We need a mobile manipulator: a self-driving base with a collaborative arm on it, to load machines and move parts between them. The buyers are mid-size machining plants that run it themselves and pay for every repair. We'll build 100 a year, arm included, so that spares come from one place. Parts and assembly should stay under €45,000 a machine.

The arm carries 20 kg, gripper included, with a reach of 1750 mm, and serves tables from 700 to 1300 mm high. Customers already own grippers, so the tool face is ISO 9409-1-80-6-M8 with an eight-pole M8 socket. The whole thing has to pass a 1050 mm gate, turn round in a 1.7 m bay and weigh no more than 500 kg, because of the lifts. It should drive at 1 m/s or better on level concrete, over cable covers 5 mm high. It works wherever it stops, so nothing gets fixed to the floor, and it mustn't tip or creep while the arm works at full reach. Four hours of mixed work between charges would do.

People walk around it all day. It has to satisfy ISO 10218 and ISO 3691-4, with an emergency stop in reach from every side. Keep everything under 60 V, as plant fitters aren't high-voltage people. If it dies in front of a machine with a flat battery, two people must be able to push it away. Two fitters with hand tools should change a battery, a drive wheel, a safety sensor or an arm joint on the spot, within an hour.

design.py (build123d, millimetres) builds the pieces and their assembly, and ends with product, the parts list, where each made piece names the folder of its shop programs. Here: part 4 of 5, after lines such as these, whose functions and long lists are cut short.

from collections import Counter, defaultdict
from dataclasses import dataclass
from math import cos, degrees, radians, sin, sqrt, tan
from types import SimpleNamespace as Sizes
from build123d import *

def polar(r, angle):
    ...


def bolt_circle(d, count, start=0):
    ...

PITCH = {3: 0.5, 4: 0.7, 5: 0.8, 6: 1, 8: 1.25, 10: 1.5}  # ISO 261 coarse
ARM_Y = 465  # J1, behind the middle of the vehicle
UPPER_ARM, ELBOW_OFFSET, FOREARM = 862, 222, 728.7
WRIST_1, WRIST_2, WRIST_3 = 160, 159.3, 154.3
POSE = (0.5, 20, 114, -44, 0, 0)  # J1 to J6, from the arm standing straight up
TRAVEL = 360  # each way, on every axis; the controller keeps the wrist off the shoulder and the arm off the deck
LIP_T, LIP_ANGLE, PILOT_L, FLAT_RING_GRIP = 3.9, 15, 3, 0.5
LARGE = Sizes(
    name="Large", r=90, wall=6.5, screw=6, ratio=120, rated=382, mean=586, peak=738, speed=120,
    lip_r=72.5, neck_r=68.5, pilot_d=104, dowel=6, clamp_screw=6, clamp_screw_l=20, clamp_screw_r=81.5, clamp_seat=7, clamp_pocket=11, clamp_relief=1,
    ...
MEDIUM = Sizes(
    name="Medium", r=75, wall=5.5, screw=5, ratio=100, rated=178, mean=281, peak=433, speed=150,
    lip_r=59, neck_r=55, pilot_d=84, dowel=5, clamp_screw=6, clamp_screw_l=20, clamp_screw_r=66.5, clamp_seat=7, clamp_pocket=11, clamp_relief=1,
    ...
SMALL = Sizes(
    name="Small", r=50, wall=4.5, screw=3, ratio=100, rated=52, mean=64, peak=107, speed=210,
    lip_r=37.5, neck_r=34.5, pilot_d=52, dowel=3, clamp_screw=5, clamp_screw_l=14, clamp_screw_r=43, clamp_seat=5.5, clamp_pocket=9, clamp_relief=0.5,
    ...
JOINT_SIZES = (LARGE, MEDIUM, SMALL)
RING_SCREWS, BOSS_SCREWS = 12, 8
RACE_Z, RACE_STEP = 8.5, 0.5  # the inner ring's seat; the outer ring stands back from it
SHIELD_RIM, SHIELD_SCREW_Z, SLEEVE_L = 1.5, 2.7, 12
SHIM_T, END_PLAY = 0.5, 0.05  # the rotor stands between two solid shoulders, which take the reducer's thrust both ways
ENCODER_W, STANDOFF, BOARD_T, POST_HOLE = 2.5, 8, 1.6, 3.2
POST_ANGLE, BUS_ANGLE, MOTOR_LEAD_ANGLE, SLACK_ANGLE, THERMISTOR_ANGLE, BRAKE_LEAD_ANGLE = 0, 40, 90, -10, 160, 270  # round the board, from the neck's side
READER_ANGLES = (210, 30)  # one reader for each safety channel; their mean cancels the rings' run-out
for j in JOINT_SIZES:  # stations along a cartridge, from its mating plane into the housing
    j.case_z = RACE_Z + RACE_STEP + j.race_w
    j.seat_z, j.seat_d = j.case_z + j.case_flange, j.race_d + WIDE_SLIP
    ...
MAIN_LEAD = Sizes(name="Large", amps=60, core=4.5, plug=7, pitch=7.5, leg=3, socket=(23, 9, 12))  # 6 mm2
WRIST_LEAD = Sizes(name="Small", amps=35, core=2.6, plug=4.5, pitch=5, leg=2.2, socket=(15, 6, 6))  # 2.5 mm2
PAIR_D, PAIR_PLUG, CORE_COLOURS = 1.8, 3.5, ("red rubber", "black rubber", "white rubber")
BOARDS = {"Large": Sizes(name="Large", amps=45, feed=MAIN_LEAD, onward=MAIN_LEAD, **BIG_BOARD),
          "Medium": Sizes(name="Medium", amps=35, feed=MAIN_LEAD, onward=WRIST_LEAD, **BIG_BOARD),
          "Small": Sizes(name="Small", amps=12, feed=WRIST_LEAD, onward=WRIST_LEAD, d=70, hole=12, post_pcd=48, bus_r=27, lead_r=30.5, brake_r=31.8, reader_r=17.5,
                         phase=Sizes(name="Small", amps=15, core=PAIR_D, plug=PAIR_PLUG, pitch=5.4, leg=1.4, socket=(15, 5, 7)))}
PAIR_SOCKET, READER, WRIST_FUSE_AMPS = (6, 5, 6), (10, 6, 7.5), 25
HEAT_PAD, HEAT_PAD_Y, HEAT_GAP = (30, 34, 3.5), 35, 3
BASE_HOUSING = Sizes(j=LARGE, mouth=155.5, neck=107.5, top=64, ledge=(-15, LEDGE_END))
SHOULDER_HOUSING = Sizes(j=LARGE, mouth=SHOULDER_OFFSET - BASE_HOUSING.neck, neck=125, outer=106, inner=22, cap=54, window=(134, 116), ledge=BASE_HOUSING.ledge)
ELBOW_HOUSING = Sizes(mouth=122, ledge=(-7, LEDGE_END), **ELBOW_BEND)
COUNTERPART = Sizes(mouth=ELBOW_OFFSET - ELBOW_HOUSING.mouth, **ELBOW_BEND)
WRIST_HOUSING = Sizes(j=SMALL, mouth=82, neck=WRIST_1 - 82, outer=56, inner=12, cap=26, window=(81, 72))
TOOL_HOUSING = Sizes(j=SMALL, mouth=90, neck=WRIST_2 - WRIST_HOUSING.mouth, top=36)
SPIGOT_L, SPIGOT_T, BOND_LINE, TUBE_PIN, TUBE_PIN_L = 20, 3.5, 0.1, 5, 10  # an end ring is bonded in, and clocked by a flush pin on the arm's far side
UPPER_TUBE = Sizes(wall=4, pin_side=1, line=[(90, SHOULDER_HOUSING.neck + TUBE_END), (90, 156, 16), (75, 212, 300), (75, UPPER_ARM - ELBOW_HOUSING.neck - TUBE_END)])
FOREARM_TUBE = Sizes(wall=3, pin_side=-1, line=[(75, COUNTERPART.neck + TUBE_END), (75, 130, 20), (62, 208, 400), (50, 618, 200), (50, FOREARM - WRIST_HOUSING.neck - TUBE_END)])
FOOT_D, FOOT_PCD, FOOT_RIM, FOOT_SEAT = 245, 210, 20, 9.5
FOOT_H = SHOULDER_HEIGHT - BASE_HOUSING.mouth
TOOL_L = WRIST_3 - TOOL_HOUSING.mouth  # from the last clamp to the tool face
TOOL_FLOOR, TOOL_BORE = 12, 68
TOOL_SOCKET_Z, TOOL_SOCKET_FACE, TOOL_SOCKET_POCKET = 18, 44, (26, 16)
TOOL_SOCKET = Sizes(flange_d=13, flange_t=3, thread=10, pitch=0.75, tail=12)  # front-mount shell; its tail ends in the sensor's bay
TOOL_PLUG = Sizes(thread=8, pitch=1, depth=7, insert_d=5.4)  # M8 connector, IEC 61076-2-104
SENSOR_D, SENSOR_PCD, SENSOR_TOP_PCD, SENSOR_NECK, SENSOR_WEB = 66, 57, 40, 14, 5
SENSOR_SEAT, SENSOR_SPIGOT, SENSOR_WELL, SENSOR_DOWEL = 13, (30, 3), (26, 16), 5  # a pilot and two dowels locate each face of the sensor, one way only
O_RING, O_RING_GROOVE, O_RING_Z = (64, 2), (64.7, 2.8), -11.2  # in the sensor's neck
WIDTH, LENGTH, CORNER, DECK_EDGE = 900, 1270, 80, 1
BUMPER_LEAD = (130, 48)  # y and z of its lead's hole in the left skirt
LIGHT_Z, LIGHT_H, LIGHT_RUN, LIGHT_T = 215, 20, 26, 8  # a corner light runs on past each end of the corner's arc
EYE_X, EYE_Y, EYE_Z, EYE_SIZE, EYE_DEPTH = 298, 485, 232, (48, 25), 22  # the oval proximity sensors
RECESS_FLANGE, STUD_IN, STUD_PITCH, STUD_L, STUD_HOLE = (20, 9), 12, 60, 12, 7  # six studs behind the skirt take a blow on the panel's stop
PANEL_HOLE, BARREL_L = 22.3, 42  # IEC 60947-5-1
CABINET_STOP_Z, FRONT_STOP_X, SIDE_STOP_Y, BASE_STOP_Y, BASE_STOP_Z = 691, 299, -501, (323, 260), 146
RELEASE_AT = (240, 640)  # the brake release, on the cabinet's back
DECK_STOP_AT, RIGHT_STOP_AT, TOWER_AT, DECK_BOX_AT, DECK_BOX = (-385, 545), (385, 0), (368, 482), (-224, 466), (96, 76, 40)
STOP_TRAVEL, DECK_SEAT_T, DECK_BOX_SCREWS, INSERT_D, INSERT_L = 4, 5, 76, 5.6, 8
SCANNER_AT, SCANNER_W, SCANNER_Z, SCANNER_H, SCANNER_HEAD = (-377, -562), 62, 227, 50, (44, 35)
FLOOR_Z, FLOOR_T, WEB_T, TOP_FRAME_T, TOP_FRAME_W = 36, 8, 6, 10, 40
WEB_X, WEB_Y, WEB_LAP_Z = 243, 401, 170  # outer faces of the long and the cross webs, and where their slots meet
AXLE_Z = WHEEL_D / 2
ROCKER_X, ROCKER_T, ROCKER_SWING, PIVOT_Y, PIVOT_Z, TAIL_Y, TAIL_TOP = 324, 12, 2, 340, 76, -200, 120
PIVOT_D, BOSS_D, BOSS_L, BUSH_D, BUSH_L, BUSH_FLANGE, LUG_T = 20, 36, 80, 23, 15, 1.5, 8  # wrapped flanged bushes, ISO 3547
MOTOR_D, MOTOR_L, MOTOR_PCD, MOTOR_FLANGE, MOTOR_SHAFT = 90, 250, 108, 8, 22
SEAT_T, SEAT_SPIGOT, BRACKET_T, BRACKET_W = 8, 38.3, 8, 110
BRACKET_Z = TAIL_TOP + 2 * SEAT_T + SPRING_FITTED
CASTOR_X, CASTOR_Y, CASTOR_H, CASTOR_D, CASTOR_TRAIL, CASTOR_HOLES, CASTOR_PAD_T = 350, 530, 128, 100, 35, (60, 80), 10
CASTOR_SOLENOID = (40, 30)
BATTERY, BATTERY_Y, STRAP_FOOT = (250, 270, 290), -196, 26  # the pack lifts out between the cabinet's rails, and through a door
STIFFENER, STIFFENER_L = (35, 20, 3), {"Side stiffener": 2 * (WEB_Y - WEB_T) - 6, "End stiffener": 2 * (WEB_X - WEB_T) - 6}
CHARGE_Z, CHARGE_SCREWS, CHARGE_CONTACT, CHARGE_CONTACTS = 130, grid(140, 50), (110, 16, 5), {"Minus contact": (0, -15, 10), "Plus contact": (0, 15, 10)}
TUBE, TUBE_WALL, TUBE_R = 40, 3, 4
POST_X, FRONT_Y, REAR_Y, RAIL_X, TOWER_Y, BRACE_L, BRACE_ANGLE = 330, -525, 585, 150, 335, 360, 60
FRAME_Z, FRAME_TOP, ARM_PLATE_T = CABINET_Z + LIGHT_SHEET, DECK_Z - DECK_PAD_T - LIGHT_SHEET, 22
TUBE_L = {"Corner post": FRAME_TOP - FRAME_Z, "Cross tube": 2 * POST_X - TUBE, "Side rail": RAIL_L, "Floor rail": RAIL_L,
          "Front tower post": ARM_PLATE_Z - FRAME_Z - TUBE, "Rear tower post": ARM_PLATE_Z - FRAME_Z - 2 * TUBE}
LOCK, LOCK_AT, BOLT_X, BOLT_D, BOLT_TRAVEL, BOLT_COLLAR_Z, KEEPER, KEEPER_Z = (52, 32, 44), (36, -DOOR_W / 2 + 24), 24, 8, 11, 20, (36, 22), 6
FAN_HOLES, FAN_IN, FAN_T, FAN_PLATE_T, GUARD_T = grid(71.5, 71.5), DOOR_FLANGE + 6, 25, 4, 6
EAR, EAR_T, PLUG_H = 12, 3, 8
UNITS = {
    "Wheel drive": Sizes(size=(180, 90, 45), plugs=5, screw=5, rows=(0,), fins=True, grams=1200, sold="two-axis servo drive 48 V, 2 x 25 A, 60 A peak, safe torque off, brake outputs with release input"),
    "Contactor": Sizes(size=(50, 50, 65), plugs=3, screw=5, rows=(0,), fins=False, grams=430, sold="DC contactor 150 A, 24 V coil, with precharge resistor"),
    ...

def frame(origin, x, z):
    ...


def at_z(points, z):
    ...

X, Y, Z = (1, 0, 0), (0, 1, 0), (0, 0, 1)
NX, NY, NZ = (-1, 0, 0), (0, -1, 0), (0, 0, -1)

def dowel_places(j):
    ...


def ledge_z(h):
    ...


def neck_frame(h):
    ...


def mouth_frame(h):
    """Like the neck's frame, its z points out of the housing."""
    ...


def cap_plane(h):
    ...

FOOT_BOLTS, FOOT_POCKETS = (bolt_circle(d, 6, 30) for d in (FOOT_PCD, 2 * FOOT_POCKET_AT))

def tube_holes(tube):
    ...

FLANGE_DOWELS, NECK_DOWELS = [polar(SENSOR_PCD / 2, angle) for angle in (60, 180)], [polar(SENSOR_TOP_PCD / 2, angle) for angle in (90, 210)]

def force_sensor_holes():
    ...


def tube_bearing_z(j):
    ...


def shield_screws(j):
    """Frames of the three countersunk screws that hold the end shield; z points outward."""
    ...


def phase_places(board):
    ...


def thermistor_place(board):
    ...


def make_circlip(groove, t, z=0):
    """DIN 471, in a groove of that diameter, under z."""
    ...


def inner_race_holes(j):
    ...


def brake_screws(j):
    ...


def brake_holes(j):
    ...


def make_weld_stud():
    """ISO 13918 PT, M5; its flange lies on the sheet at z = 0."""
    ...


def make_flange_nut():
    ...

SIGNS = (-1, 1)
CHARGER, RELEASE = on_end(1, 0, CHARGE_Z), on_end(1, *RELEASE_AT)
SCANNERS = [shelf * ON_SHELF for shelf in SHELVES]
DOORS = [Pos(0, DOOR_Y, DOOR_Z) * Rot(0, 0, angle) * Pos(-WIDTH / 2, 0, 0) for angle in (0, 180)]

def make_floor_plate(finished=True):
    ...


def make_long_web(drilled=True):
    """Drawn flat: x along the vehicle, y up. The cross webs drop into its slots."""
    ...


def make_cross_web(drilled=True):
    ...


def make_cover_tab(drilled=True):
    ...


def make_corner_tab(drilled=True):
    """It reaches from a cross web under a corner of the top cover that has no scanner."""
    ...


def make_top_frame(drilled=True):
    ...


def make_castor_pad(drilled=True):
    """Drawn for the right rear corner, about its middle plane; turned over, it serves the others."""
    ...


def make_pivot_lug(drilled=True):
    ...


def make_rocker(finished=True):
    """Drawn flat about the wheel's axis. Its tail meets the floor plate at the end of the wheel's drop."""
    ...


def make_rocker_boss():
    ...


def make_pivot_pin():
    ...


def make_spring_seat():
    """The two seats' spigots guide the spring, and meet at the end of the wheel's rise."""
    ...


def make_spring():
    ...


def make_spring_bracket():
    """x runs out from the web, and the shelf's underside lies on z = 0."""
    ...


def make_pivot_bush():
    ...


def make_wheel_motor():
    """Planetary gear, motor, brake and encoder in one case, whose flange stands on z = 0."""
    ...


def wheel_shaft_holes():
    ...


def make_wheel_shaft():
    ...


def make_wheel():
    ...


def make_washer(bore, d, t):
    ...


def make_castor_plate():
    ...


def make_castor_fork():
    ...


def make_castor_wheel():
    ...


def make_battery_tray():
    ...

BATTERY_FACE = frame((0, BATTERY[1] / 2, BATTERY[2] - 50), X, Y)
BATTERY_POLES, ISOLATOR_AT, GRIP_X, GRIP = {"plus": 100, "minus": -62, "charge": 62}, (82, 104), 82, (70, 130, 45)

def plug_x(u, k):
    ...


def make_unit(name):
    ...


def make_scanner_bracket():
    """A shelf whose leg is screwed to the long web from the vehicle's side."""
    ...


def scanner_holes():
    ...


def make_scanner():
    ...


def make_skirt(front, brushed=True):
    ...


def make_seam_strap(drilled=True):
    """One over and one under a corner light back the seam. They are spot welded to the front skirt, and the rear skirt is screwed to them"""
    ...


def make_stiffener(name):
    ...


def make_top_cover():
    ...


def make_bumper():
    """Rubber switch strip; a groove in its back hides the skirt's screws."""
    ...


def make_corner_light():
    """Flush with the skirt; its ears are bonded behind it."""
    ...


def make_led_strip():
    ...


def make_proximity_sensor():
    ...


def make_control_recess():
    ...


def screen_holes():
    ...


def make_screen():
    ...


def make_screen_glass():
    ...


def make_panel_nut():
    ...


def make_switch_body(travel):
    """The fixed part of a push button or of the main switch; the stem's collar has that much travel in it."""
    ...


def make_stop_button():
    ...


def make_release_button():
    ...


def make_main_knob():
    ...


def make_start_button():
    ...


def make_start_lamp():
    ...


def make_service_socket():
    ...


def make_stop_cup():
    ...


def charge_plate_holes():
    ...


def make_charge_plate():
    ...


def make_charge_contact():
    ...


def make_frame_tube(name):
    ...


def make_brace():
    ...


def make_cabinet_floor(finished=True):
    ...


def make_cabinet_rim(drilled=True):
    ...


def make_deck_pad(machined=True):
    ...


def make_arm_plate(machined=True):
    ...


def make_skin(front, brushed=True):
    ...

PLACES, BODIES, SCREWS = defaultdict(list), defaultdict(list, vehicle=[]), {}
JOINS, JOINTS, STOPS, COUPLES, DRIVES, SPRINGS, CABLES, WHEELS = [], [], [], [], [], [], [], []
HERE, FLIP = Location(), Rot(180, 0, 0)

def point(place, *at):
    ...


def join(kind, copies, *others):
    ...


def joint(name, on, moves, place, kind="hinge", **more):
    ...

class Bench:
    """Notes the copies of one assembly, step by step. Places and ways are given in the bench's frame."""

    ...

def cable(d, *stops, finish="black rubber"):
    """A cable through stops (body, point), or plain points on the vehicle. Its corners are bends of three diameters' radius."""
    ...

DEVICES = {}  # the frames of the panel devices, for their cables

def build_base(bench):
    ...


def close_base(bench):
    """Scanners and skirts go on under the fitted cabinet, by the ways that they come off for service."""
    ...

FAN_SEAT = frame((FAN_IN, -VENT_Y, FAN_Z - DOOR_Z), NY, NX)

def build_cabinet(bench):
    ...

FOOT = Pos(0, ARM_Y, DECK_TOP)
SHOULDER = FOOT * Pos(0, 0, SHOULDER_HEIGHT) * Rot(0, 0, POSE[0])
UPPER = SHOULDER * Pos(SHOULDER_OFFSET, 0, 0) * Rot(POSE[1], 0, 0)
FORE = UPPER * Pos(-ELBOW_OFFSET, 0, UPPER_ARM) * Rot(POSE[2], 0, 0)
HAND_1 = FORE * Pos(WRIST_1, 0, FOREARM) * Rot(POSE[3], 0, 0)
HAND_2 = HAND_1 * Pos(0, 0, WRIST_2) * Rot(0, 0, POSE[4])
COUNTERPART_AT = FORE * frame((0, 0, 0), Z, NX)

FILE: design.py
# Each axis: its housing, where that stands, the links of housing and output, and whether the housing is the side that moves
AXES = [Sizes(name="base", piece="Base housing", h=BASE_HOUSING, place=SHOULDER, link="shoulder", out="vehicle", rides=True),
        Sizes(name="shoulder", piece="Shoulder housing", h=SHOULDER_HOUSING, place=UPPER * frame((0, 0, 0), Z, X), link="upper arm", out="shoulder", rides=True),
        Sizes(name="elbow", piece="Elbow housing", h=ELBOW_HOUSING, place=UPPER * frame((0, 0, UPPER_ARM), NZ, X), link="upper arm", out="forearm", rides=False),
        Sizes(name="wrist 1", piece="Wrist housing", h=WRIST_HOUSING, place=FORE * frame((0, 0, FOREARM), NZ, NX), link="forearm", out="wrist 1", rides=False),
        Sizes(name="wrist 2", piece="Wrist housing", h=WRIST_HOUSING, place=HAND_1 * frame((0, 0, 0), NX, NZ), link="wrist 1", out="wrist 2", rides=False),
        Sizes(name="wrist 3", piece="Tool housing", h=TOOL_HOUSING, place=HAND_2 * frame((0, 0, 0), NZ, Y), link="wrist 2", out="tool", rides=False)]
TOOL = AXES[5].place * Pos(0, 0, -WRIST_3) * Rot(0, 0, 180 + POSE[5])
OUTPUTS = [FOOT * Pos(0, 0, FOOT_H), SHOULDER * neck_frame(BASE_HOUSING), COUNTERPART_AT * mouth_frame(COUNTERPART),
           AXES[4].place * neck_frame(WRIST_HOUSING), AXES[5].place * neck_frame(TOOL_HOUSING), TOOL * Pos(0, 0, TOOL_L)]
for axis, output, angle, sense in zip(AXES, OUTPUTS, POSE, (1, 1, 1, -1, -1, 1)):  # J4 and J5 look against their frames
    axis.cartridge, axis.output, axis.range = axis.place * Pos(0, 0, -axis.h.mouth), output, [end * TRAVEL - angle * sense for end in SIGNS]


def on_board(r, angle, under=False):
    """A socket's place on a drive board."""
    return Rot(0, 0, angle) * (Pos(r, 0, 0) * FLIP if under else Pos(r, 0, BOARD_T))


def build_motor(bench, axis):
    j, size, spin = axis.h.j, axis.h.j.name, f"{axis.name} rotor"
    board = BOARDS[size]
    case = bench.put(f"{size} motor case")
    stator = bench.put(f"{size} stator")
    join("glue", stator, case)
    aside = Bench(bench.place, spin)
    shaft, steady = aside.put(f"{size} rotor shaft"), aside.at(Pos(0, 0, tube_bearing_z(j)))
    outer = steady.copies(f"{size} tube bearing outer")  # pressed in while the bare shaft stands on the anvil; the wire tube slides into it later
    steady.step(outer + steady.copies(f"{size} tube bearing inner", body=axis.out))
    join("press", outer, shaft)
    magnets = aside.put(f"{size} rotor", travel=90)
    join("glue", magnets, shaft)
    for z, way in ((j.room_z - j.ball_w, NZ), (j.shield_z, Z)):
        inner = aside.copies(f"{size} bearing inner", Pos(0, 0, z))
        aside.step(inner + aside.copies(f"{size} bearing outer", Pos(0, 0, z), body=axis.link), way)
        join("press", inner, shaft)
    bench.mount(spin, aside, travel=100)
    join("press", bench.put(f"{size} lip seal", way=NZ), case)
    bench.put(f"{size} shim", Pos(0, 0, j.shield_z + j.ball_w))
    shield = bench.put(f"{size} end shield")
    for name, places in ((board.phase.name, phase_places(board)), ("Small", [thermistor_place(board)])):
        join("press", bench.put(f"{name} lead sleeve", *[Pos(*p, j.shield_z + SLEEVE_L - 0.5) for p in places]), shield)
    for place in shield_screws(j):
        bench.at(place).screws(3, 10, [(0, 0, -0.19)], standard="ISO10642")
    bench.step(bench.copies(f"{size} brake") + bench.copies(f"{size} brake disc", body=spin))
    bench.screws(3, j.brake_l, at_z(brake_screws(j), j.post_z - j.brake_sink))
    join("glue", bench.put(f"{size} motor encoder ring", body=spin), shaft)
    wave = bench.put(f"{size} wave generator", way=NZ, body=spin)
    join("snap", bench.put(f"{size} circlip", Pos(0, 0, j.spline_z), way=NZ, body=spin), shaft)
    return stator + magnets, wave


def build_output(bench, axis):
    j, size = axis.h.j, axis.h.j.name
    flange, tube = bench.put(f"{size} output flange"), bench.put(f"{size} wire tube")
    join("glue", tube, flange)
    bench.step(bench.copies(f"{size} inner race") + Bench(axis.cartridge, axis.link).copies(f"{size} outer race"), travel=170)
    bench.screws(j.screw, j.inner_l, at_z(bolt_circle(j.inner_pcd, RING_SCREWS), j.screw + 0.5), NZ)
    cup = bench.put(f"{size} flexspline", travel=170)
    bench.screws(j.boss_screw, j.boss_l, at_z(bolt_circle(j.boss_pcd, BOSS_SCREWS), j.boss_z + j.boss_t))
    join("press", bench.put(f"{size} v ring", travel=170), tube)
    return tube, cup


def build_board(bench, board):
    laminate = bench.put(f"{board.name} drive board")
    for side, lead in zip(SIGNS, (board.feed, board.onward)):
        join("solder", bench.put(f"{lead.name} bus socket", on_board(board.bus_r, side * BUS_ANGLE)), laminate)
    for name, r, angle in [(f"{board.phase.name} motor socket", board.lead_r, MOTOR_LEAD_ANGLE), ("Pair socket", board.brake_r, BRAKE_LEAD_ANGLE), ("Pair socket", board.lead_r, THERMISTOR_ANGLE),
                           *[("Encoder reader", board.reader_r, angle) for angle in READER_ANGLES]]:
        join("solder", bench.put(name, on_board(r, angle, True), way=NZ), laminate)


def build_joint(axis):
    """A whole joint on a bench of its own: the cartridge is built and then screwed into the housing from the output's end.

    Thread locker shuts the through threads of the grease room, and flange sealant its joint faces.
    J1 and J6 have no window: both their leads are plugged in before the cartridge goes home."""
    j, size, board = axis.h.j, axis.h.j.name, BOARDS[axis.h.j.name]
    bench, output, drive = Bench(axis.cartridge, axis.link), Bench(axis.output, axis.out), Bench(axis.cartridge * Pos(0, 0, j.board_z), axis.link)
    motor, wave = build_motor(bench, axis)
    bench.put(f"{size} circular spline", way=NZ)
    bench.put(f"{size} gear case", way=NZ)
    bench.screws(j.screw, j.spline_l, at_z(bolt_circle(j.spline_pcd, RING_SCREWS), j.case_z + j.screw + 0.5), NZ)
    tube, cup = build_output(output, axis)
    bench.mount(f"{axis.name} output", output, NZ)
    join("glue", bench.put(f"{size} output encoder ring", body=axis.out), tube)
    posts = bolt_circle(board.post_pcd, 3, POST_ANGLE)
    bench.put("Standoff", *[Pos(*p, j.post_z) for p in posts])
    build_board(drive, board)
    bench.mount(f"{axis.name} board", drive)
    bench.screws(3, 6, at_z(posts, j.board_z + BOARD_T))

    whole = Bench(axis.cartridge, axis.link)
    axis.housing = whole.put(axis.piece, Pos(0, 0, axis.h.mouth))
    if hasattr(axis.h, "ledge"):
        join("glue", whole.put("Heat pad", Pos(0, HEAT_PAD_Y, axis.h.mouth + ledge_z(axis.h)), way=NZ, travel=200), axis.housing)
    whole.mount(f"{axis.name} cartridge", bench, NZ)
    whole.screws(j.screw, j.outer_l, at_z(bolt_circle(j.outer_pcd, RING_SCREWS, 15), RACE_Z + RACE_STEP + j.screw + 0.5), NZ)
    axis.flange = [f"{size} output flange-{len(PLACES[f'{size} output flange'])}"]

    line = axis.cartridge * Pos(0, 0, RACE_Z + j.race_w / 2)
    joint(axis.name, *((axis.out, axis.link) if axis.rides else (axis.link, axis.out)), line, range=axis.range)
    joint(f"{axis.name} rotor", axis.link, f"{axis.name} rotor", axis.cartridge * Pos(0, 0, j.stack_z))
    COUPLES.append({"follows": f"{axis.name} rotor", "drive": axis.name, "ratio": j.ratio if axis.rides else -j.ratio, "between": wave + cup, "unit": True})
    DRIVES.append({"joint": axis.name, "by": motor, "rated": j.rated, "peak": j.peak, "speed": j.speed, "brake": True})
    return whole


def fit_dowels(bench, j, neck):
    join("press", bench.put(f"{j.name} dowel", *[Pos(*p, -5.5) for p in dowel_places(j)], travel=10), neck)


def close_clamp(bench, j, lips, colour):
    """Two wedge halves with greased flanks draw the lips together, at 7.5 N m on M6 and 5.5 on M5."""
    sides = [bench.at(Rot(0, 0, angle)) for angle in (0, 180)]
    for side in sides:
        join("clamp", side.put(f"{j.name} clamp half", way=Y, travel=j.r + 10), lips)
    for side in sides:
        side.screws(j.clamp_screw, j.clamp_screw_l, [(j.clamp_screw_r, j.clamp_seat, 0)], Y)
    bench.put(f"{j.name} {colour} ring", in_place="opened")  # an endless ring, parked on the link beforehand and rolled over the clamp


def build_tube(place, link, name, tube, ends):
    """A tube with its two end rings bonded in and pinned, in a jig that holds their dowel holes in line; ends are the rings' names and the frames of the necks that they meet."""
    aside = Bench(body=link)
    shell = aside.put(name, place)
    rings = [aside.at(neck).put(end, way=NZ) for end, neck in ends]
    join("glue", shell, *rings)
    for end, hole in zip(rings, tube_holes(tube)):
        pin = aside.at(place).put("Tube pin", frame(hole.points[0], Y, NX) * Pos(0, 0, 0.1), way=X, travel=20)
        join("press", pin, end)
        join("glue", pin, shell)
    return aside, rings


def build_tool():
    bench = Bench(TOOL, "tool")
    flange = bench.put("Tool flange")
    join("press", bench.put("Sensor dowel", *[Pos(*p, TOOL_FLOOR - 5.5) for p in FLANGE_DOWELS]), flange)
    bench.put("Tool socket", frame((TOOL_SOCKET_FACE, 0, TOOL_SOCKET_Z), Y, X), way=X)
    bench.put("Force sensor", Pos(0, 0, TOOL_FLOOR))
    bench.screws(4, 16, at_z(bolt_circle(SENSOR_PCD, 6, 30), TOOL_FLOOR + 9.5))
    aside = Bench(TOOL * Pos(0, 0, TOOL_L), "tool")
    neck = aside.put("Sensor neck")
    join("press", aside.put("Sensor dowel", *[Pos(*p, SENSOR_WEB - SENSOR_NECK) * FLIP for p in NECK_DOWELS]), neck)
    aside.put("Tool O-ring", Pos(0, 0, O_RING_Z), in_place="opened")
    bench.mount("sensor neck", aside, travel=40)
    bench.screws(5, 12, at_z(bolt_circle(SENSOR_TOP_PCD, 6), TOOL_L - SENSOR_NECK + SENSOR_WEB))
    return bench, neck


def build_arm(bench):
    def connect(name, aside, j, plane, link, male, female, colour, way):
        """Brings a joint or a link up to a mating plane, and clamps it. The dowels sit in the female side."""
        fit_dowels(Bench(plane, link, bench.steps if way == Z else aside.steps), j, female)
        bench.at(plane).mount(name, aside, way, 40)
        close_clamp(bench.at(plane, link), j, male + female, colour)

    base, shoulder, elbow, wrist_1, wrist_2, wrist_3 = AXES
    joints = {axis.name: build_joint(axis) for axis in AXES}
    necks = {axis.name: axis.place * neck_frame(axis.h) for axis in AXES} | {"counterpart": COUNTERPART_AT * neck_frame(COUNTERPART)}
    upper, (upper_root, upper_end) = build_tube(UPPER, "upper arm", "Upper tube", UPPER_TUBE, [("Upper root ring", necks["shoulder"]), ("Upper end ring", necks["elbow"])])
    fore, (fore_root, fore_end) = build_tube(FORE, "forearm", "Forearm tube", FOREARM_TUBE, [("Forearm root ring", necks["counterpart"]), ("Forearm end ring", necks["wrist 1"])])
    bend = Bench(body="forearm")
    counterpart = bend.put("Elbow counterpart", COUNTERPART_AT)
    tool, sensor_neck = build_tool()

    foot = bench.put("Foot", FOOT)
    bench.at(FOOT).screws(10, 40, at_z(FOOT_BOLTS, FOOT_SEAT))
    connect("base joint", joints["base"], LARGE, base.output, "vehicle", base.flange, foot, "blue", Z)
    connect("shoulder joint", joints["shoulder"], LARGE, shoulder.output, "shoulder", shoulder.flange, base.housing, "grey", Z)
    connect("upper tube", upper, LARGE, necks["shoulder"], "upper arm", upper_root, shoulder.housing, "black", Z)
    connect("elbow joint", joints["elbow"], MEDIUM, necks["elbow"], "upper arm", upper_end, elbow.housing, "grey", NZ)
    connect("counterpart", bend, MEDIUM, elbow.output, "forearm", elbow.flange, counterpart, "black", NZ)
    connect("forearm tube", fore, MEDIUM, necks["counterpart"], "forearm", fore_root, counterpart, "black", Z)
    connect("wrist 1 joint", joints["wrist 1"], SMALL, necks["wrist 1"], "forearm", fore_end, wrist_1.housing, "black", NZ)
    connect("wrist 2 joint", joints["wrist 2"], SMALL, wrist_1.output, "wrist 1", wrist_1.flange, wrist_2.housing, "grey", NZ)
    connect("wrist 3 joint", joints["wrist 3"], SMALL, wrist_2.output, "wrist 2", wrist_2.flange, wrist_3.housing, "black", NZ)
    connect("tool flange", tool, SMALL, wrist_3.output, "tool", wrist_3.flange, sensor_neck, "black", NZ)
    for name, h, place, link, housing in [("Shoulder cap", SHOULDER_HOUSING, shoulder.place, "upper arm", shoulder.housing), ("Elbow cap", ELBOW_HOUSING, elbow.place, "upper arm", elbow.housing),
                                          ("Elbow cap", COUNTERPART, COUNTERPART_AT, "forearm", counterpart), ("Wrist cap", WRIST_HOUSING, wrist_1.place, "forearm", wrist_1.housing),
                                          ("Wrist cap", WRIST_HOUSING, wrist_2.place, "wrist 1", wrist_2.housing)]:
        aside = Bench(place * cap_plane(h).location, link)
        cap = aside.put(name)
        join("glue", aside.put(f"{name} gasket", way=NZ), cap)
        bench.at(aside.place).mount(f"{cap[0].lower()} with gasket", aside, travel=60)
        join("snap", cap, housing)


# ---------------------------------------------------------------- cables
# Long runs lie along the webs, the cabinet's floor and its tubes, and are tied there; the ties aren't drawn
def plug(name, k, copy=0):
    """The top of a unit's k-th plug."""
    return point(PLACES[name][copy], plug_x(UNITS[name], k), 0, UNITS[name].size[2] + PLUG_H)


def rise(p, z):
    return [p, (p[0], p[1], z)]


def patch(d, a, b, z, *via, finish="grey rubber"):
    """From one plug up to a level, along it, and down into another."""
    cable(d, *rise(a, z), *[(*p, z) for p in via], *rise(b, z)[::-1], finish=finish)


def tail(name, x=0, reach=25):
    """The last stretch into the back of a panel device."""
    return [point(DEVICES[name], x, 0, -BARREL_L - reach), point(DEVICES[name], x, 0, -BARREL_L)]


def wire_power():
    def pole(name):
        return [point(PLACES["Battery"][0] * BATTERY_FACE, BATTERY_POLES[name], 0, out) for out in (PLUG_H, 50)]

    level = pole("plus")[0][2]
    cable(8, *pole("plus"), *rise(plug("Main fuse", 1), level)[::-1], finish="red rubber")
    patch(8, plug("Main fuse", 0), plug("Contactor", 2), 190, finish="red rubber")
    patch(8, plug("Contactor", 0), plug("Contactor", 0, 1), 150, finish="red rubber")
    patch(8, plug("Contactor", 2, 1), plug("Power block", 0), 150, finish="red rubber")
    cable(8, *pole("minus"), *rise(plug("Power block", 1), level)[::-1])
    patch(11, plug("Power block", 3), plug("Wheel drive", 2), 140, finish="orange rubber")
    patch(4, plug("Power block", 4), plug("Converter", 0), 120, finish="black rubber")
    patch(5, plug("Converter", 1), plug("Safety controller", 7), 145)
    cable(11, *pole("charge"), *rise(plug("Charge relay", 1), level)[::-1], finish="orange rubber")
    cable(11, *rise(plug("Charge relay", 2), 226), (22, 195, 226), (0, 440, 226), (0, 570, CHARGE_Z), point(CHARGER, 0, 0, -16), finish="orange rubber")
    for side, name, k in ((-1, "left", 0), (1, "right", 4)):
        back = side * (ROCKER_X + ROCKER_T / 2 - MOTOR_L)
        cable(10, (f"{name} rocker", (back, 0, AXLE_Z)), (f"{name} rocker", (side * 40, 0, AXLE_Z)), (side * 40, 0, 220), *rise(plug("Wheel drive", k), 220)[::-1], finish="orange rubber")


def wire_base():
    patch(3, plug("Safety controller", 1), plug("Contactor", 1), 165)
    patch(3, plug("Safety controller", 2), plug("Contactor", 1, 1), 172)
    patch(3, plug("Safety controller", 10), plug("Charge relay", 0), 140)
    patch(5, plug("Safety controller", 0), plug("Computer", 4), 140, (-10, 325))
    patch(5, plug("Safety controller", 5), plug("Wheel drive", 1), 155)
    patch(5, plug("Safety controller", 3), plug("IO module", 0), 180, (40, 245))
    patch(5, plug("Safety controller", 8), plug("IO module", 0, 1), 140)
    for name, start, side, z, x in [("main switch", plug("Main fuse", 2), -1, 202, -4), ("main switch", plug("Converter", 2), -1, 236, 4), ("panel stop", plug("Safety controller", 4), -1, 188, 0),
                                    ("screen", plug("Computer", 0), -1, 174, 0), ("start", plug("Safety controller", 6), 1, 180, 0),
                                    ("charge socket", plug("Charge relay", 3), 1, 208, 0), ("service socket", plug("Computer", 2), 1, 196, 0)]:  # past the battery to the front panel
        web = side * (WEB_X - WEB_T - 4)
        lane = [(start[0], 222, z), (web, 222, z)] if start[1] > 222 else [(web, start[1], z)]
        cable(7 if name == "charge socket" else 4, *rise(start, z), *lane, (web, -320, z), (side * 208, -370, z), (side * 208, -430, z), *tail(name, x), finish="grey rubber")
    for copy, side in enumerate(SIGNS):
        def run(k, x, z, start=None):
            """Out through the long web, from the I/O module or another start. The front plugs' cables follow it, over the spring's bracket and clear of the wheel."""
            start, lane, high = start or plug("IO module", k, copy), side * (WEB_X + 6 * (k + 1)), BRACKET_Z + BRACKET_T + 4
            if k > 4:
                return [*rise(start, z), (side * x, start[1], z)]
            return [*rise(start, high), (lane, start[1], high), (lane, -250, high), (side * x, -370, z)]

        for end, (far, near, lamp) in zip(SIGNS, ((2, 3, 4), (8, 7, 6))):
            y = end * (LENGTH / 2 - CORNER - LIGHT_RUN + 4)
            cable(4, *run(far, 380, EYE_Z), (side * 380, end * 430, EYE_Z), (side * EYE_X, end * 430, EYE_Z), (side * EYE_X, end * (LENGTH / 2 - EYE_DEPTH), EYE_Z))
            cable(4, *run(near, 395, EYE_Z), (side * 395, end * EYE_Y, EYE_Z), (side * (WIDTH / 2 - EYE_DEPTH), end * EYE_Y, EYE_Z))
            z = LIGHT_Z + LIGHT_H / 2
            cable(3, *run(lamp, 412, z), (side * 412, y, z), (side * (WIDTH / 2 - LIGHT_T - 2), y, z))
        for k, start, y, colour in (((1, 9)[copy], None, 10, "black rubber"), ((0, 10)[copy], plug("Computer", (3, 6)[copy]), -10, "green rubber")):  # supply with the stop signals, and Ethernet
            entry = [point(SCANNERS[copy], x, y, 14) for x in (65, SCANNER_W / 2)]
            x, z = 358 + y, entry[0][2]
            cable(5, *run(k, x, z, start), (side * x, side * 450, z), (entry[0][0], side * 470, z), *entry, finish=colour)
        stop = tail(("left base stop", "right base stop")[copy], reach=40)
        cable(4, *run(5, 280, BASE_STOP_Z), *stop, finish="yellow rubber")
    start = plug("IO module", 9)
    cable(3, *rise(start, 125), (-425, start[1], 125), (-425, BUMPER_LEAD[0], 125), (-425, *BUMPER_LEAD), (-WIDTH / 2, *BUMPER_LEAD), finish="yellow rubber")


def wire_brakes():
    def relay(k):
        return plug("Brake relay", k)

    behind, low, top = BATTERY_Y + BATTERY[1] / 2 + STRAP_FOOT + 10, 160, plug("Arm controller", 5)[2] + 70
    patch(5, plug("Power block", 5), plug("Release supply", 1), 250, (-110, 60))
    patch(5, plug("Release supply", 0), relay(2), 215, (-168, -370), (150, -370))
    patch(4, plug("Safety controller", 11), relay(5), 168, (206, 205), (206, -150))
    patch(4, plug("Wheel drive", 3), relay(6), 178, (110, 60))
    cable(5, *rise(relay(4), 240), (140, behind, 240), (-100, behind, 240), (-100, behind, top), *rise(plug("Arm controller", 5), top)[::-1])
    x, y, floor = RAIL_X + TUBE / 2 + 4, REAR_Y - TUBE / 2 - 4, FRAME_Z + 4
    cable(5, *rise(relay(3), 280), (x, -100, floor), (x, y, floor), (x, y, RELEASE_AT[1]), *tail("brake release", reach=32), finish="yellow rubber")
    for k, a, b in ((0, -1, -1), (1, 1, -1), (7, 1, 1), (8, -1, 1)):  # through the webs' windows to the castors
        start, lane, z = relay(k), 218 + 4 * a, CASTOR_H + CASTOR_SOLENOID[1] - 8
        way = [(270, 354, low), (330, 354, 178), (330, 420, 178), (CASTOR_X, 480, z), (CASTOR_X, CASTOR_Y - CASTOR_SOLENOID[0] / 2, z)]
        cable(4, *rise(start, low), (lane, start[1], low), (lane, b * 354, low), *[(a * p[0], b * p[1], p[2]) for p in way])


def wire_cabinet():
    top, logic = plug("Arm controller", 0)[2], plug("Converter", 3)
    patch(11, plug("Power block", 2), plug("Arm controller", 3), top + 55, finish="orange rubber")
    cable(5, *rise(logic, 260), (60, logic[1], 260), (60, logic[1], top + 38), *rise(plug("Arm controller", 2), top + 38)[::-1])
    patch(6, plug("Computer", 5), plug("Network switch", 1), 420)
    patch(5, plug("Network switch", 0), plug("IO module", 1, 2), 440)
    patch(5, plug("Network switch", 2), plug("Arm controller", 0), top + 25)
    patch(5, plug("IO module", 0, 2), plug("Arm controller", 1), top + 18, finish="yellow rubber")
    patch(5, plug("Safety controller", 9), plug("IO module", 5, 2), 430, finish="yellow rubber")
    mast = (-RAIL_X - TUBE / 2 - 3, TOWER_Y)
    cable(4, *rise(plug("Network switch", 3), 400), (*mast, 400), (*mast, 670), *tail("antenna", reach=60))

    def up_post(k, lane, y, z):
        """From the I/O module along the floor, and up beside a right corner post."""
        start, x, floor = plug("IO module", k, 2), POST_X - TUBE / 2 - 3 - 5 * lane, FRAME_Z + 3
        return [*rise(start, 410), (x, start[1], 410), (x, start[1], floor), (x, y, floor), (x, y, z)]

    def to_fan(door):
        return [point(door * FAN_SEAT, x, 20, FAN_T / 2) for x in (75, 40)]

    def to_lock(door):
        return [point(door, LOCK_AT[0] + LOCK[0] / 2 + x, LOCK_AT[1], LOCK[2] / 2) for x in (30, 0)]

    front, rear, high = SIDE_STOP_Y, REAR_Y - TUBE / 2 - 4, FRAME_TOP - TUBE + 3
    cable(4, *up_post(4, 0, front, CABINET_STOP_Z), *tail("front stop", reach=50), finish="yellow rubber")
    cable(4, *up_post(3, 1, front, high + 5), (-250, front, high + 5), *tail("side stop", reach=90), finish="yellow rubber")
    cable(3, *up_post(2, 2, front, high), (-200, front, high), *to_fan(DOORS[0]))
    cable(3, *up_post(7, 0, rear, 660), *to_fan(DOORS[1]))
    cable(4, *up_post(8, 1, rear, 690), *tail("tower", reach=40))
    cable(4, *up_post(9, 2, rear, high - 6), (-250, rear, high - 6), (-300, 460, high - 6), (DECK_STOP_AT[0], 460, high - 6), (DECK_STOP_AT[0], 490, high - 1), *tail("deck stop", reach=19), finish="yellow rubber")
    start, lane = plug("IO module", 10, 1), RAIL_X + TUBE / 2 + 14  # from the base's right module, up beside the tower and along under the side rail
    cable(4, *rise(start, 200), (lane, start[1], 290), (lane, start[1], high - 6), (POST_X, start[1], high - 6), (POST_X, RIGHT_STOP_AT[1], high - 6), *tail("right deck stop", reach=24), finish="yellow rubber")
    left, right = (to_lock(door) for door in DOORS)
    cable(4, *up_post(6, 3, front, high - 5), (-305, front, high - 5), (-305, front, left[0][2]), *left, finish="yellow rubber")
    cable(4, *up_post(10, 3, rear, right[0][2]), *right, finish="yellow rubber")

def wire_arm():
    def from_socket(axis, side, k):
        """The k-th core of a lead rises from its plug."""
        board = BOARDS[axis.h.j.name]
        lead = board.onward if side > 0 else board.feed
        x, y, z = point(Pos(0, 0, axis.h.j.board_z) * on_board(board.bus_r, side * BUS_ANGLE), 0, (1 - k) * lead.pitch, lead.socket[2])
        return board, lead, [(x, y, z), (x, y, z + 3.1 * lead.core)]

    def in_bundle(lead, k):
        return polar(0.6 * lead.core, SLACK_ANGLE - 120 * (k + 1))

    def by_tube(axis, k):
        """In a slack loop over the board, down the wire tube and out through the flange. The loop gives as the joint turns, and is drawn out to plug the next link."""
        board, lead, start = from_socket(axis, 1, k)
        top, lane = start[1][2], in_bundle(lead, k)
        loop = [(*polar(0.8 * board.bus_r + k * lead.core, SLACK_ANGLE), top), (*lane, top)]
        return [(axis.link, point(axis.cartridge, *p)) for p in start + loop] + [(axis.out, point(axis.cartridge, *lane, -PILOT_L))]

    def by_neck(axis, k):
        """Over the board's rim, and down to the neck's axis."""
        board, lead, start = from_socket(axis, -1, k)
        past = board.bus_r + 5.5 * lead.core
        return [(axis.link, point(axis.cartridge, *p)) for p in (*start, (past, *start[1][1:]), (past, (1 - k) * lead.pitch, axis.h.mouth))]

    base, shoulder, elbow, wrist_1, wrist_2, wrist_3 = AXES
    for k, colour in enumerate(CORE_COLOURS):
        main, wrist = (lead.core if k < 2 else PAIR_D for lead in (MAIN_LEAD, WRIST_LEAD))
        (x, y, z), apart, level = plug("Arm controller", 4), (1 - k) * MAIN_LEAD.core, 640
        drop = point(base.cartridge, *in_bundle(MAIN_LEAD, k), 0)[:2]
        cable(main, *by_tube(base, k), (*drop, level), (-240 - apart, ARM_Y + apart, level), *rise((x - apart, y, z), level)[::-1], finish=colour)
        cable(main, *by_neck(base, k), *by_tube(shoulder, k)[::-1], finish=colour)
        cable(main, *by_neck(shoulder, k), *by_neck(elbow, k)[::-1], finish=colour)
        cable(wrist, *by_tube(elbow, k), ("forearm", point(FORE, 0, apart, 0)), *by_neck(wrist_1, k)[::-1], finish=colour)
        cable(wrist, *by_tube(wrist_1, k), *by_neck(wrist_2, k)[::-1], finish=colour)
        cable(wrist, *by_tube(wrist_2, k), *by_neck(wrist_3, k)[::-1], finish=colour)
        cable(wrist, *by_tube(wrist_3, k), ("tool", point(wrist_3.cartridge, *polar(WRIST_LEAD.plug, SLACK_ANGLE - 120 * (k + 1)), -SENSOR_NECK - SENSOR_WELL[1])), finish=colour)
    cable(3, *[("tool", point(TOOL, x, 0, TOOL_SOCKET_Z)) for x in (SENSOR_D / 2 - 12, TOOL_SOCKET_FACE - TOOL_SOCKET.tail)])
    for axis in AXES:
        j, board, brake = axis.h.j, BOARDS[axis.h.j.name], axis.cartridge * Rot(0, 0, BRAKE_LEAD_ANGLE)
        for d, places, socket, colour in ((board.phase.core, phase_places(board), board.phase.socket, "orange rubber"), (PAIR_D, [thermistor_place(board)], PAIR_SOCKET, "white rubber")):
            for p in places:
                cable(d, *[(axis.link, point(axis.cartridge, *p, z)) for z in (j.shield_z - 1, j.board_z - socket[2])], finish=colour)
        cable(1.2, *[(axis.link, point(brake, r, 0, z)) for r, z in ((j.brake_d / 2, j.post_z - 4), (board.brake_r, j.post_z - 4), (board.brake_r, j.board_z - PAIR_SOCKET[2]))], finish="red rubber")


def build_robot():
    """Notes every copy, join, joint and cable, and gives the order of assembly."""
    bench = Bench()
    for build in (build_base, build_cabinet, close_base, build_arm):
        build(bench)
    for wire in (wire_power, wire_base, wire_brakes, wire_cabinet, wire_arm):
        wire()
    return bench.steps


# ================================================================ what is made and what is bought
WHITE, GREY, BLUE, BLACK = "#f4f4f4 paint", "#6e7074 paint", "#6fb0e0 plastic", "#222226 paint"
STEEL, SHEET, ALUMINIUM = "mild steel S235", "steel DC01", "aluminium 6061-T6"


def made(material, finish, *names, folder=None):
    return {name: {"folder": folder or name.lower().replace(" ", "_"), "material": material, "finish": finish} for name in names}


def bought(sold, material, finish, grams, holes=(), **more):
    threads = [{"male": False, "d": h.d, "pitch": PITCH[h.d], "from": list(p), "to": list(Vector(p) + Vector(h.way) * h.thread)} for h in holes if h.thread for p in h.points]
    return {"bought": sold, "material": material, "finish": finish, "grams": round(grams, 1), **({"threads": threads} if threads else {}), **more}


def thread(male, d, pitch, length, top=0):
    return [{"male": male, "d": d, "pitch": pitch, "from": [0, 0, top], "to": [0, 0, top - length]}]


def joint_pieces(j):
    gear = f"strain wave reducer, high-torque cup set {j.gear}, {j.ratio} to 1, {j.rated} N m rated, {j.mean} mean, hollow wave generator, boss for {BOSS_SCREWS} M{j.boss_screw}"
    motor = f"frameless torque motor {j.stator_d} x {j.stack}, bore {j.rotor_bore}, 48 V, {j.motor_nm} N m continuous, {j.speed * j.ratio // 6} rpm, with thermistor"
    race = f"sealed bolted crossed roller bearing {j.race_bore} x {j.race_d} x {j.race_w}, with ground pilot, to order"
    ball = f"thin section bearing {j.shaft_d} x {j.ball_d} x {j.ball_w}, radial, sealed"
    brake = f"spring-applied brake {j.brake_nm} N m, 48 V, bore {j.hub_d}, {j.brake_d} x {j.brake_h}"
    steady = "thin section bearing {} x {} x {}, radial, shielded".format(*j.tube_bearing)
    units = {
        "circular spline": bought(gear, "cast iron", "grey steel", 0.5 * j.gear_grams), "flexspline": bought(gear, "alloy steel", "bright steel", 0.2 * j.gear_grams),
        "wave generator": bought(gear, "bearing steel", "bright steel", 0.3 * j.gear_grams),
        "stator": bought(motor, "laminated silicon steel", "copper", 0.72 * j.motor_grams), "rotor": bought(motor, "steel ring with neodymium magnets", "nickel", 0.28 * j.motor_grams),
        "inner race": bought(race, "bearing steel", "bright steel", 0.45 * j.race_grams, inner_race_holes(j)), "outer race": bought(race, "bearing steel", "bright steel", 0.55 * j.race_grams),
        "bearing inner": bought(ball, "bearing steel", "bright steel", 0.055 * j.shaft_d * j.ball_w), "bearing outer": bought(ball, "bearing steel", "bright steel", 0.05 * j.ball_d * j.ball_w),
        "tube bearing inner": bought(steady, "bearing steel", "bright steel", 0.12 * j.tube_bearing[0]), "tube bearing outer": bought(steady, "bearing steel", "bright steel", 0.1 * j.tube_bearing[1]),
        "brake": bought(brake, "steel", "blackened steel", 0.92 * j.brake_grams, brake_holes(j)), "brake disc": bought(brake, "steel", "steel", 0.08 * j.brake_grams),
        "lip seal": bought(f"rotary shaft seal {j.shaft_d} x {j.ball_d} x {j.seal_w}, type A, nbr", "rubber NBR", "black rubber", 0.04 * j.ball_d * j.seal_w),
        "v ring": bought(f"V-ring seal type A for a {j.tube_d} mm shaft, fitted width {j.v_ring[1]}, nbr", "rubber NBR", "black rubber", 0.06 * j.tube_d),
        "shim": bought(f"bearing shim ring for a {j.ball_d} mm bore, {SHIM_T} thick, in steps of {END_PLAY}", "steel", "bright steel", 0.0028 * j.ball_d * (j.ball_d - j.shaft_d)),
        "circlip": bought(f"external circlip {j.hub_d} x {j.clip_t}, DIN 471", "spring steel", "blackened steel", 0.0035 * j.hub_d ** 2, flexible=True),
        "motor encoder ring": bought(f"magnetic encoder ring {j.ring_d}, bore {j.hub_d}, incremental", "steel", "blackened steel", 0.015 * (j.ring_d ** 2 - j.hub_d ** 2)),
        "output encoder ring": bought(f"magnetic encoder ring {j.ring_d}, bore {j.tube_bearing[0]}, absolute 20 bit", "steel", "blackened steel", 0.015 * (j.ring_d ** 2 - j.tube_d ** 2)),
        "dowel": {"bought": f"ISO2338 {j.dowel}x10"}}
    return {**{f"{j.name} {name}": entry for name, entry in units.items()},
            **made(ALUMINIUM, "aluminium", *[f"{j.name} {name}" for name in ("end shield", "wire tube")]), **made("steel C45", "blackened steel", f"{j.name} gear case"),
            **made("aluminium 7075-T6", "aluminium", f"{j.name} motor case", f"{j.name} clamp half"), **made("FR4", "green", f"{j.name} drive board"),
            **made("alloy steel 42CrMo4", "steel", f"{j.name} rotor shaft"), **made("alloy steel 42CrMo4", "blackened steel", f"{j.name} output flange")}


def all_pieces():
    m22 = thread(True, 22, 1, 14)
    motor = "servo gear motor 48 V 750 W, planetary 20 to 1, with encoder and power-off brake"
    lock = "solenoid guard lock 24 V 4 W, spring to lock, holding 1000 N, with key release, door and bolt contacts and ejector"
    castor = "swivel castor, top plate 100 x 85, 100 x 32 polyurethane, 250 kg, spring-applied total lock with solenoid release 48 V 8 W and lock contact"
    stop, switch = "emergency stop button 22 mm, 37 mm head, latching, pull to release, 2 NC", "rotary switch 22 mm, 60 V 10 A, 50 mm knob, off-on-off-on without end stop"
    release = "push button 22 mm, 28 mm head, momentary, 60 V 3 A, 1 NO + 1 NC"
    start, screen, tower, charge = "touch button 22 mm with green ring lamp 24 V", "touch screen 7 inch 24 V 6 W", "LED signal tower 24 V 3 W, three tiers", "charging contact plate 60 V 40 A"
    return {
        **SCREWS, **{name: entry for j in JOINT_SIZES for name, entry in joint_pieces(j).items()},
        **made("aluminium A356", GREY, "Base housing", "Shoulder housing", "Elbow housing", "Elbow counterpart", "Wrist housing", "Tool housing"),
        **made("PC-ABS", BLUE, "Shoulder cap", "Elbow cap", "Wrist cap"), **made("foam", "grey rubber", "Shoulder cap gasket", "Elbow cap gasket", "Wrist cap gasket"),
        **made(ALUMINIUM, "aluminium", "Foot", "Upper tube", "Forearm tube", "Upper root ring", "Upper end ring", "Forearm root ring", "Forearm end ring", "Sensor neck", "Tool flange"),
        **{name: entry for size, colours in (("Large", ("black", "grey", "blue")), ("Medium", ("black", "grey")), ("Small", ("black", "grey"))) for colour in colours
           for name, entry in made("rubber EPDM", {"black": "black rubber", "grey": "#6e7074 plastic", "blue": BLUE}[colour], f"{size} {colour} ring", folder=f"{size.lower()}_flat_ring").items()},
        **made(STEEL, "dark grey paint", "Floor plate", "Long web", "Cross web", "Castor pad", "Top frame", "Cover tab", "Corner tab", "Pivot lug", "Battery tray", "Battery strap", "Scanner bracket", "Rocker", "Rocker boss", "Spring seat", "Spring bracket"),
        **made(STEEL, WHITE, *TUBE_L, "Brace", "Cabinet floor", "Cabinet rim", "Deck pad", "Arm plate", "Hinge arm", "Hinge lug", "Latch plate", "Door keeper", "Fan plate", "Stop cup", "Seam strap"),
        **made(SHEET, WHITE, "Front skirt", "Rear skirt", "Front skin", "Rear skin", "Door", "Service door"), **made("aluminium 6063-T6", "aluminium", *STIFFENER_L),
        **made("alloy steel 42CrMo4", "blackened steel", "Pivot pin"), **made("spring steel", "blackened steel", "Wheel spring"),
        **made("ABS", "#f4f4f4 plastic", "Top cover"), **made("PA12", WHITE, "Control recess"), **made("PA12", BLACK, "Deck box"),
        **made("acrylic", "#12a51f plastic", "Corner light"), **made(ALUMINIUM, "#2a2a30 paint", "Deck"),
        **{name: bought(u.sold, "aluminium" if u.fins else "steel", "grey paint", u.grams) for name, u in UNITS.items()},
        **{f"{lead.name} bus socket": bought(f"board socket with three keyed round plugs and strain relief, 2 power poles of {lead.amps} A and a signal pair", "PA6", "white plastic", lead.amps / 7) for lead in (MAIN_LEAD, WRIST_LEAD)},
        **{f"{b.phase.name} motor socket": bought(f"board socket with three keyed round plugs, {b.phase.amps} A", "PA6", "green plastic", b.phase.amps / 6) for b in BOARDS.values()},
        **{f"{b.phase.name} lead sleeve": bought(f"silicone sleeve for {b.phase.core} mm leads, {SLEEVE_L} long", "silicone", "black rubber", 0.2) for b in BOARDS.values()},
        "Heat pad": bought("thermal pad {} x {} x {}, putty type, insulating, 6 W/m K, adhesive on one side".format(*HEAT_PAD), "silicone", "grey rubber", 11),
        "Pair socket": bought("board socket with keyed round plug, 2 poles, 2 A", "PA6", "white plastic", 0.5),
        "Encoder reader": bought("two-track magnetic encoder reader 3.3 V, SPI", "PA6", "black plastic", 1),
        "Standoff": bought("hexagon standoff M3 x 8, male and female", "brass", "nickel", 1.6, threads=thread(True, 3, 0.5, 5) + thread(False, 3, 0.5, 6, STANDOFF)),
        "Force sensor": bought("six-axis force and torque sensor 66 x 38, with fused tool interface", "aluminium", "aluminium", 240, force_sensor_holes()),
        "Tool socket": bought("M8 panel socket, 8 poles, front mount, 30 V 1.5 A, IEC 61076-2-104", "brass", "nickel", 6,
                              threads=thread(True, TOOL_SOCKET.thread, TOOL_SOCKET.pitch, TOOL_SOCKET.tail) + thread(False, TOOL_PLUG.thread, TOOL_PLUG.pitch, TOOL_PLUG.depth, TOOL_SOCKET.flange_t)),
        "Foot dowel": {"bought": "ISO2338 8x24"}, "Tube pin": {"bought": f"ISO2338 {TUBE_PIN}x{TUBE_PIN_L}"}, "Sensor dowel": {"bought": f"ISO2338 {SENSOR_DOWEL}x10"},
        "Tool O-ring": bought("O-ring {} x {}, silicone, 40 Shore A".format(*O_RING), "silicone", "black rubber", 0.8),
        "Wheel motor": bought(motor, "steel", "black paint", 6400), "Wheel shaft": bought(motor, "steel", "steel", 600, wheel_shaft_holes()),
        "Drive wheel": bought("polyurethane drive wheel 200 x 50, keyed bore 22, 800 kg", "cast iron", "#b8562c plastic", 4600),
        "Wheel washer": bought("large washer 9 x 28 x 3, ISO 7094", "steel", "zinc steel", 13),
        "Pivot bush": bought(f"flanged composite bush {PIVOT_D} x {BUSH_D} x {BUSH_L + BUSH_FLANGE}", "bronze", "bronze", 15),
        "Pivot circlip": bought("external circlip 20 x 1.2, DIN 471", "spring steel", "blackened steel", 1.3, flexible=True),
        "Castor plate": bought(castor, "steel", "zinc steel", 350), "Castor fork": bought(castor, "steel", "zinc steel", 400), "Castor wheel": bought(castor, "PA6", "#b8562c plastic", 300),
        "Battery": bought("lithium iron phosphate battery 51.2 V 80 Ah with protection board, thermistors and isolator", "steel", "#27415e paint", 38000),
        "Scanner": bought("safety laser scanner 270 degrees, 24 V 5 W", "aluminium", "black plastic", 350, scanner_holes()),
        "Bumper": bought("safety edge, rubber band 17 x 18, two channels", "rubber EPDM", "black rubber", 1100),
        "LED strip": bought("green LED strip 24 V 1.5 W, self-adhesive", "silicone", "white plastic", 5),
        "Proximity sensor": bought("ultrasonic proximity sensor 24 V, oval face 48 x 25", "ABS", "black plastic", 30),
        "Screen": bought(screen, "ABS", "#4a4a4c plastic", 520, screen_holes()), "Screen glass": bought(screen, "glass", "#1d3f9a plastic", 40),
        "Stop switch": bought(stop, "PA6", "black plastic", 30, threads=m22), "Stop button": bought(stop, "PA6", "#e01818 plastic", 15),
        "Release switch": bought(release, "PA6", "black plastic", 30, threads=m22), "Release button": bought(release, "PA6", "black plastic", 5),
        "Main switch": bought(switch, "PA6", "black plastic", 30, threads=m22), "Main knob": bought(switch, "PA6", "black plastic", 25),
        "Start button": bought(start, "stainless steel", "steel", 30, threads=m22), "Start lamp": bought(start, "PC", "#2f9a3a plastic", 1),
        "Service socket": bought("panel service socket 22 mm, square flange", "PA6", "#4a86b4 plastic", 25, threads=m22),
        "Charge socket": bought("panel socket 22 mm, square flange, keyed, touch-proof, 60 V 16 A", "PA6", "#4a86b4 plastic", 25, threads=m22),
        "Weld stud": bought(f"weld stud M5 x {STUD_L}, ISO 13918 PT, steel 4.8, copper plated", STEEL, "copper plated steel", 2, threads=thread(True, 5, PITCH[5], STUD_L - 2, STUD_L)),
        "Flange nut": bought("flange nut M5, smooth, class 8, zinc plated", "steel, class 8", "zinc steel", 2, threads=thread(False, 5, PITCH[5], 5, 5)),
        "Panel nut": bought("panel nut M22 x 1", "brass", "nickel", 9, threads=thread(False, 22, 1, 5)),
        "Charge plate": bought(charge, "ABS", "black plastic", 170, charge_plate_holes()), **{pole: bought(charge, "copper", "copper", 78) for pole in CHARGE_CONTACTS},
        "Tower base": bought(tower, "PC", "#10202c plastic", 60, threads=m22), "Tower cap": bought(tower, "PC", "#34343c plastic", 10),
        **{f"Tower {name}": bought(tower, "PC", f"{colour} plastic", 20) for name, colour in (("green", "#16962a"), ("amber", "#b8741c"), ("red", "#b01c30"))},
        "Antenna": bought("wireless puck antenna 2.4 and 5 GHz", "ABS", "black plastic", 60, threads=m22),
        "Threaded insert": bought("knurled heat-set insert M4 x 8", "brass", "brass", 0.9, threads=thread(False, 4, 0.7, INSERT_L, INSERT_L)),
        "Grommet": bought("push-in cable bush 50", "PA6", "black plastic", 4),
        "Fan": bought("axial fan 80 x 80 x 25, 24 V 2 W", "PBT", "black plastic", 85),
        "Door lock": bought(lock, "zinc", "grey paint", 260), "Lock bolt": bought(lock, "stainless steel", "steel", 10), "Lock cylinder": bought(lock, "brass", "nickel", 14),
        "Finger guard": bought("plastic finger guard 80 x 80 x 6", "ABS", "black plastic", 14),
        "Shoulder screw": bought("shoulder screw 8 x 10, M6, ISO 7379, 12.9", "alloy steel 12.9", "blackened steel", 11.1, threads=thread(True, 6, 1, 8.4, -2.6)),
        "Floor washer": {"bought": "ISO7089 M10"},
        "Battery pad": bought("self-adhesive EPDM foam strip 80 x 6", "foam", "black rubber", 14),
    }


def placed(name, piece):
    return [place * piece for place in PLACES[name]]


if __name__ == "__main__":
    order = build_robot()
    assembly = Compound(children=[
        *placed("Floor plate", make_floor_plate()),  # Floor plate
        *placed("Battery tray", make_battery_tray()),  # Battery tray
        *placed("Pivot lug", make_pivot_lug()),  # Pivot lug
        *placed("Long web", make_long_web()),  # Long web
        *placed("Cross web", make_cross_web()),  # Cross web
        *placed("Castor pad", make_castor_pad()),  # Castor pad
        *placed("Cover tab", make_cover_tab()),  # Cover tab
        *placed("Corner tab", make_corner_tab()),  # Corner tab
        *placed("Top frame", make_top_frame()),  # Top frame
        *placed("Rocker", make_rocker()),  # Rocker
        *placed("Rocker boss", make_rocker_boss()),  # Rocker boss
        *placed("Spring seat", make_spring_seat()),  # Spring seat
        *placed("Pivot bush", make_pivot_bush()),  # Pivot bush
        *placed("Pivot pin", make_pivot_pin()),  # Pivot pin
        *placed("Pivot circlip", make_circlip(PIVOT_D - 1, 1.2)),  # Pivot circlip
        *placed("Spring bracket", make_spring_bracket()),  # Spring bracket
        *placed("Wheel spring", make_spring()),  # Wheel spring
        *placed("Wheel motor", make_wheel_motor()),  # Wheel motor
        *placed("Wheel shaft", make_wheel_shaft()),  # Wheel shaft
        *placed("Drive wheel", make_wheel()),  # Drive wheel
        *placed("Wheel washer", make_washer(9, 28, 3)),  # Wheel washer
        *placed("Castor wheel", make_castor_wheel()),  # Castor wheel
        *placed("Castor plate", make_castor_plate()),  # Castor plate
        *placed("Castor fork", make_castor_fork()),  # Castor fork
        *placed("Wheel drive", make_unit("Wheel drive")),  # Wheel drive
        *placed("Contactor", make_unit("Contactor")),  # Contactor
        *placed("Main fuse", make_unit("Main fuse")),  # Main fuse
        *placed("Converter", make_unit("Converter")),  # Converter
        *placed("Power block", make_unit("Power block")),  # Power block
        *placed("Computer", make_unit("Computer")),  # Computer
        *placed("Safety controller", make_unit("Safety controller")),  # Safety controller
        *placed("IO module", make_unit("IO module")),  # IO module
        *placed("Charge relay", make_unit("Charge relay")),  # Charge relay
        *placed("Release supply", make_unit("Release supply")),  # Release supply
        *placed("Brake relay", make_unit("Brake relay")),  # Brake relay
        *placed("Release switch", make_switch_body(STOP_TRAVEL)),  # Release switch
        *placed("Release button", make_release_button()),  # Release button
        *placed("Scanner bracket", make_scanner_bracket()),  # Scanner bracket
        *placed("Scanner", make_scanner()),  # Scanner
        *placed("Front skirt", make_skirt(front=True)),  # Front skirt
        *placed("Seam strap", make_seam_strap()),  # Seam strap
        *placed("Weld stud", make_weld_stud()),  # Weld stud
        *placed("Flange nut", make_flange_nut()),  # Flange nut
        *placed("Side stiffener", make_stiffener("Side stiffener")),  # Side stiffener
        *placed("End stiffener", make_stiffener("End stiffener")),  # End stiffener
        *placed("Corner light", make_corner_light()),  # Corner light
        *placed("LED strip", make_led_strip()),  # LED strip
        *placed("Proximity sensor", make_proximity_sensor()),  # Proximity sensor
        *placed("Stop cup", make_stop_cup()),  # Stop cup
        *placed("Stop switch", make_switch_body(STOP_TRAVEL)),  # Stop switch
        *placed("Stop button", make_stop_button()),  # Stop button
        *placed("Panel nut", make_panel_nut()),  # Panel nut
        *placed("Control recess", make_control_recess()),  # Control recess
        *placed("Screen", make_screen()),  # Screen
        *placed("Screen glass", make_screen_glass()),  # Screen glass
        *placed("Main switch", make_switch_body(0.1)),  # Main switch
        *placed("Main knob", make_main_knob()),  # Main knob
        *placed("Start button", make_start_button()),  # Start button
        *placed("Start lamp", make_start_lamp()),  # Start lamp
        *placed("Service socket", make_service_socket()),  # Service socket
        *placed("Charge socket", make_service_socket()),  # Charge socket
        *placed("Rear skirt", make_skirt(front=False)),  # Rear skirt
        *placed("Charge plate", make_charge_plate()),  # Charge plate
        *placed("Minus contact", make_charge_contact()),  # Minus contact
        *placed("Plus contact", make_charge_contact()),  # Plus contact
        *placed("Bumper", make_bumper()),  # Bumper
        *placed("Top cover", make_top_cover()),  # Top cover
        *placed("Cabinet floor", make_cabinet_floor()),  # Cabinet floor
        *placed("Cross tube", make_frame_tube("Cross tube")),  # Cross tube
        *placed("Floor rail", make_frame_tube("Floor rail")),  # Floor rail
        *placed("Front tower post", make_frame_tube("Front tower post")),  # Front tower post
        *placed("Rear tower post", make_frame_tube("Rear tower post")),  # Rear tower post
        *placed("Brace", make_brace()),  # Brace
        *placed("Corner post", make_frame_tube("Corner post")),  # Corner post
        *placed("Side rail", make_frame_tube("Side rail")),  # Side rail
        *placed("Arm plate", make_arm_plate()),  # Arm plate
        *placed("Cabinet rim", make_cabinet_rim()),  # Cabinet rim
        *placed("Deck pad", make_deck_pad()),  # Deck pad
        *placed("Front skin", make_skin(front=True)),  # Front skin
        *placed("Rear skin", make_skin(front=False)),  # Rear skin
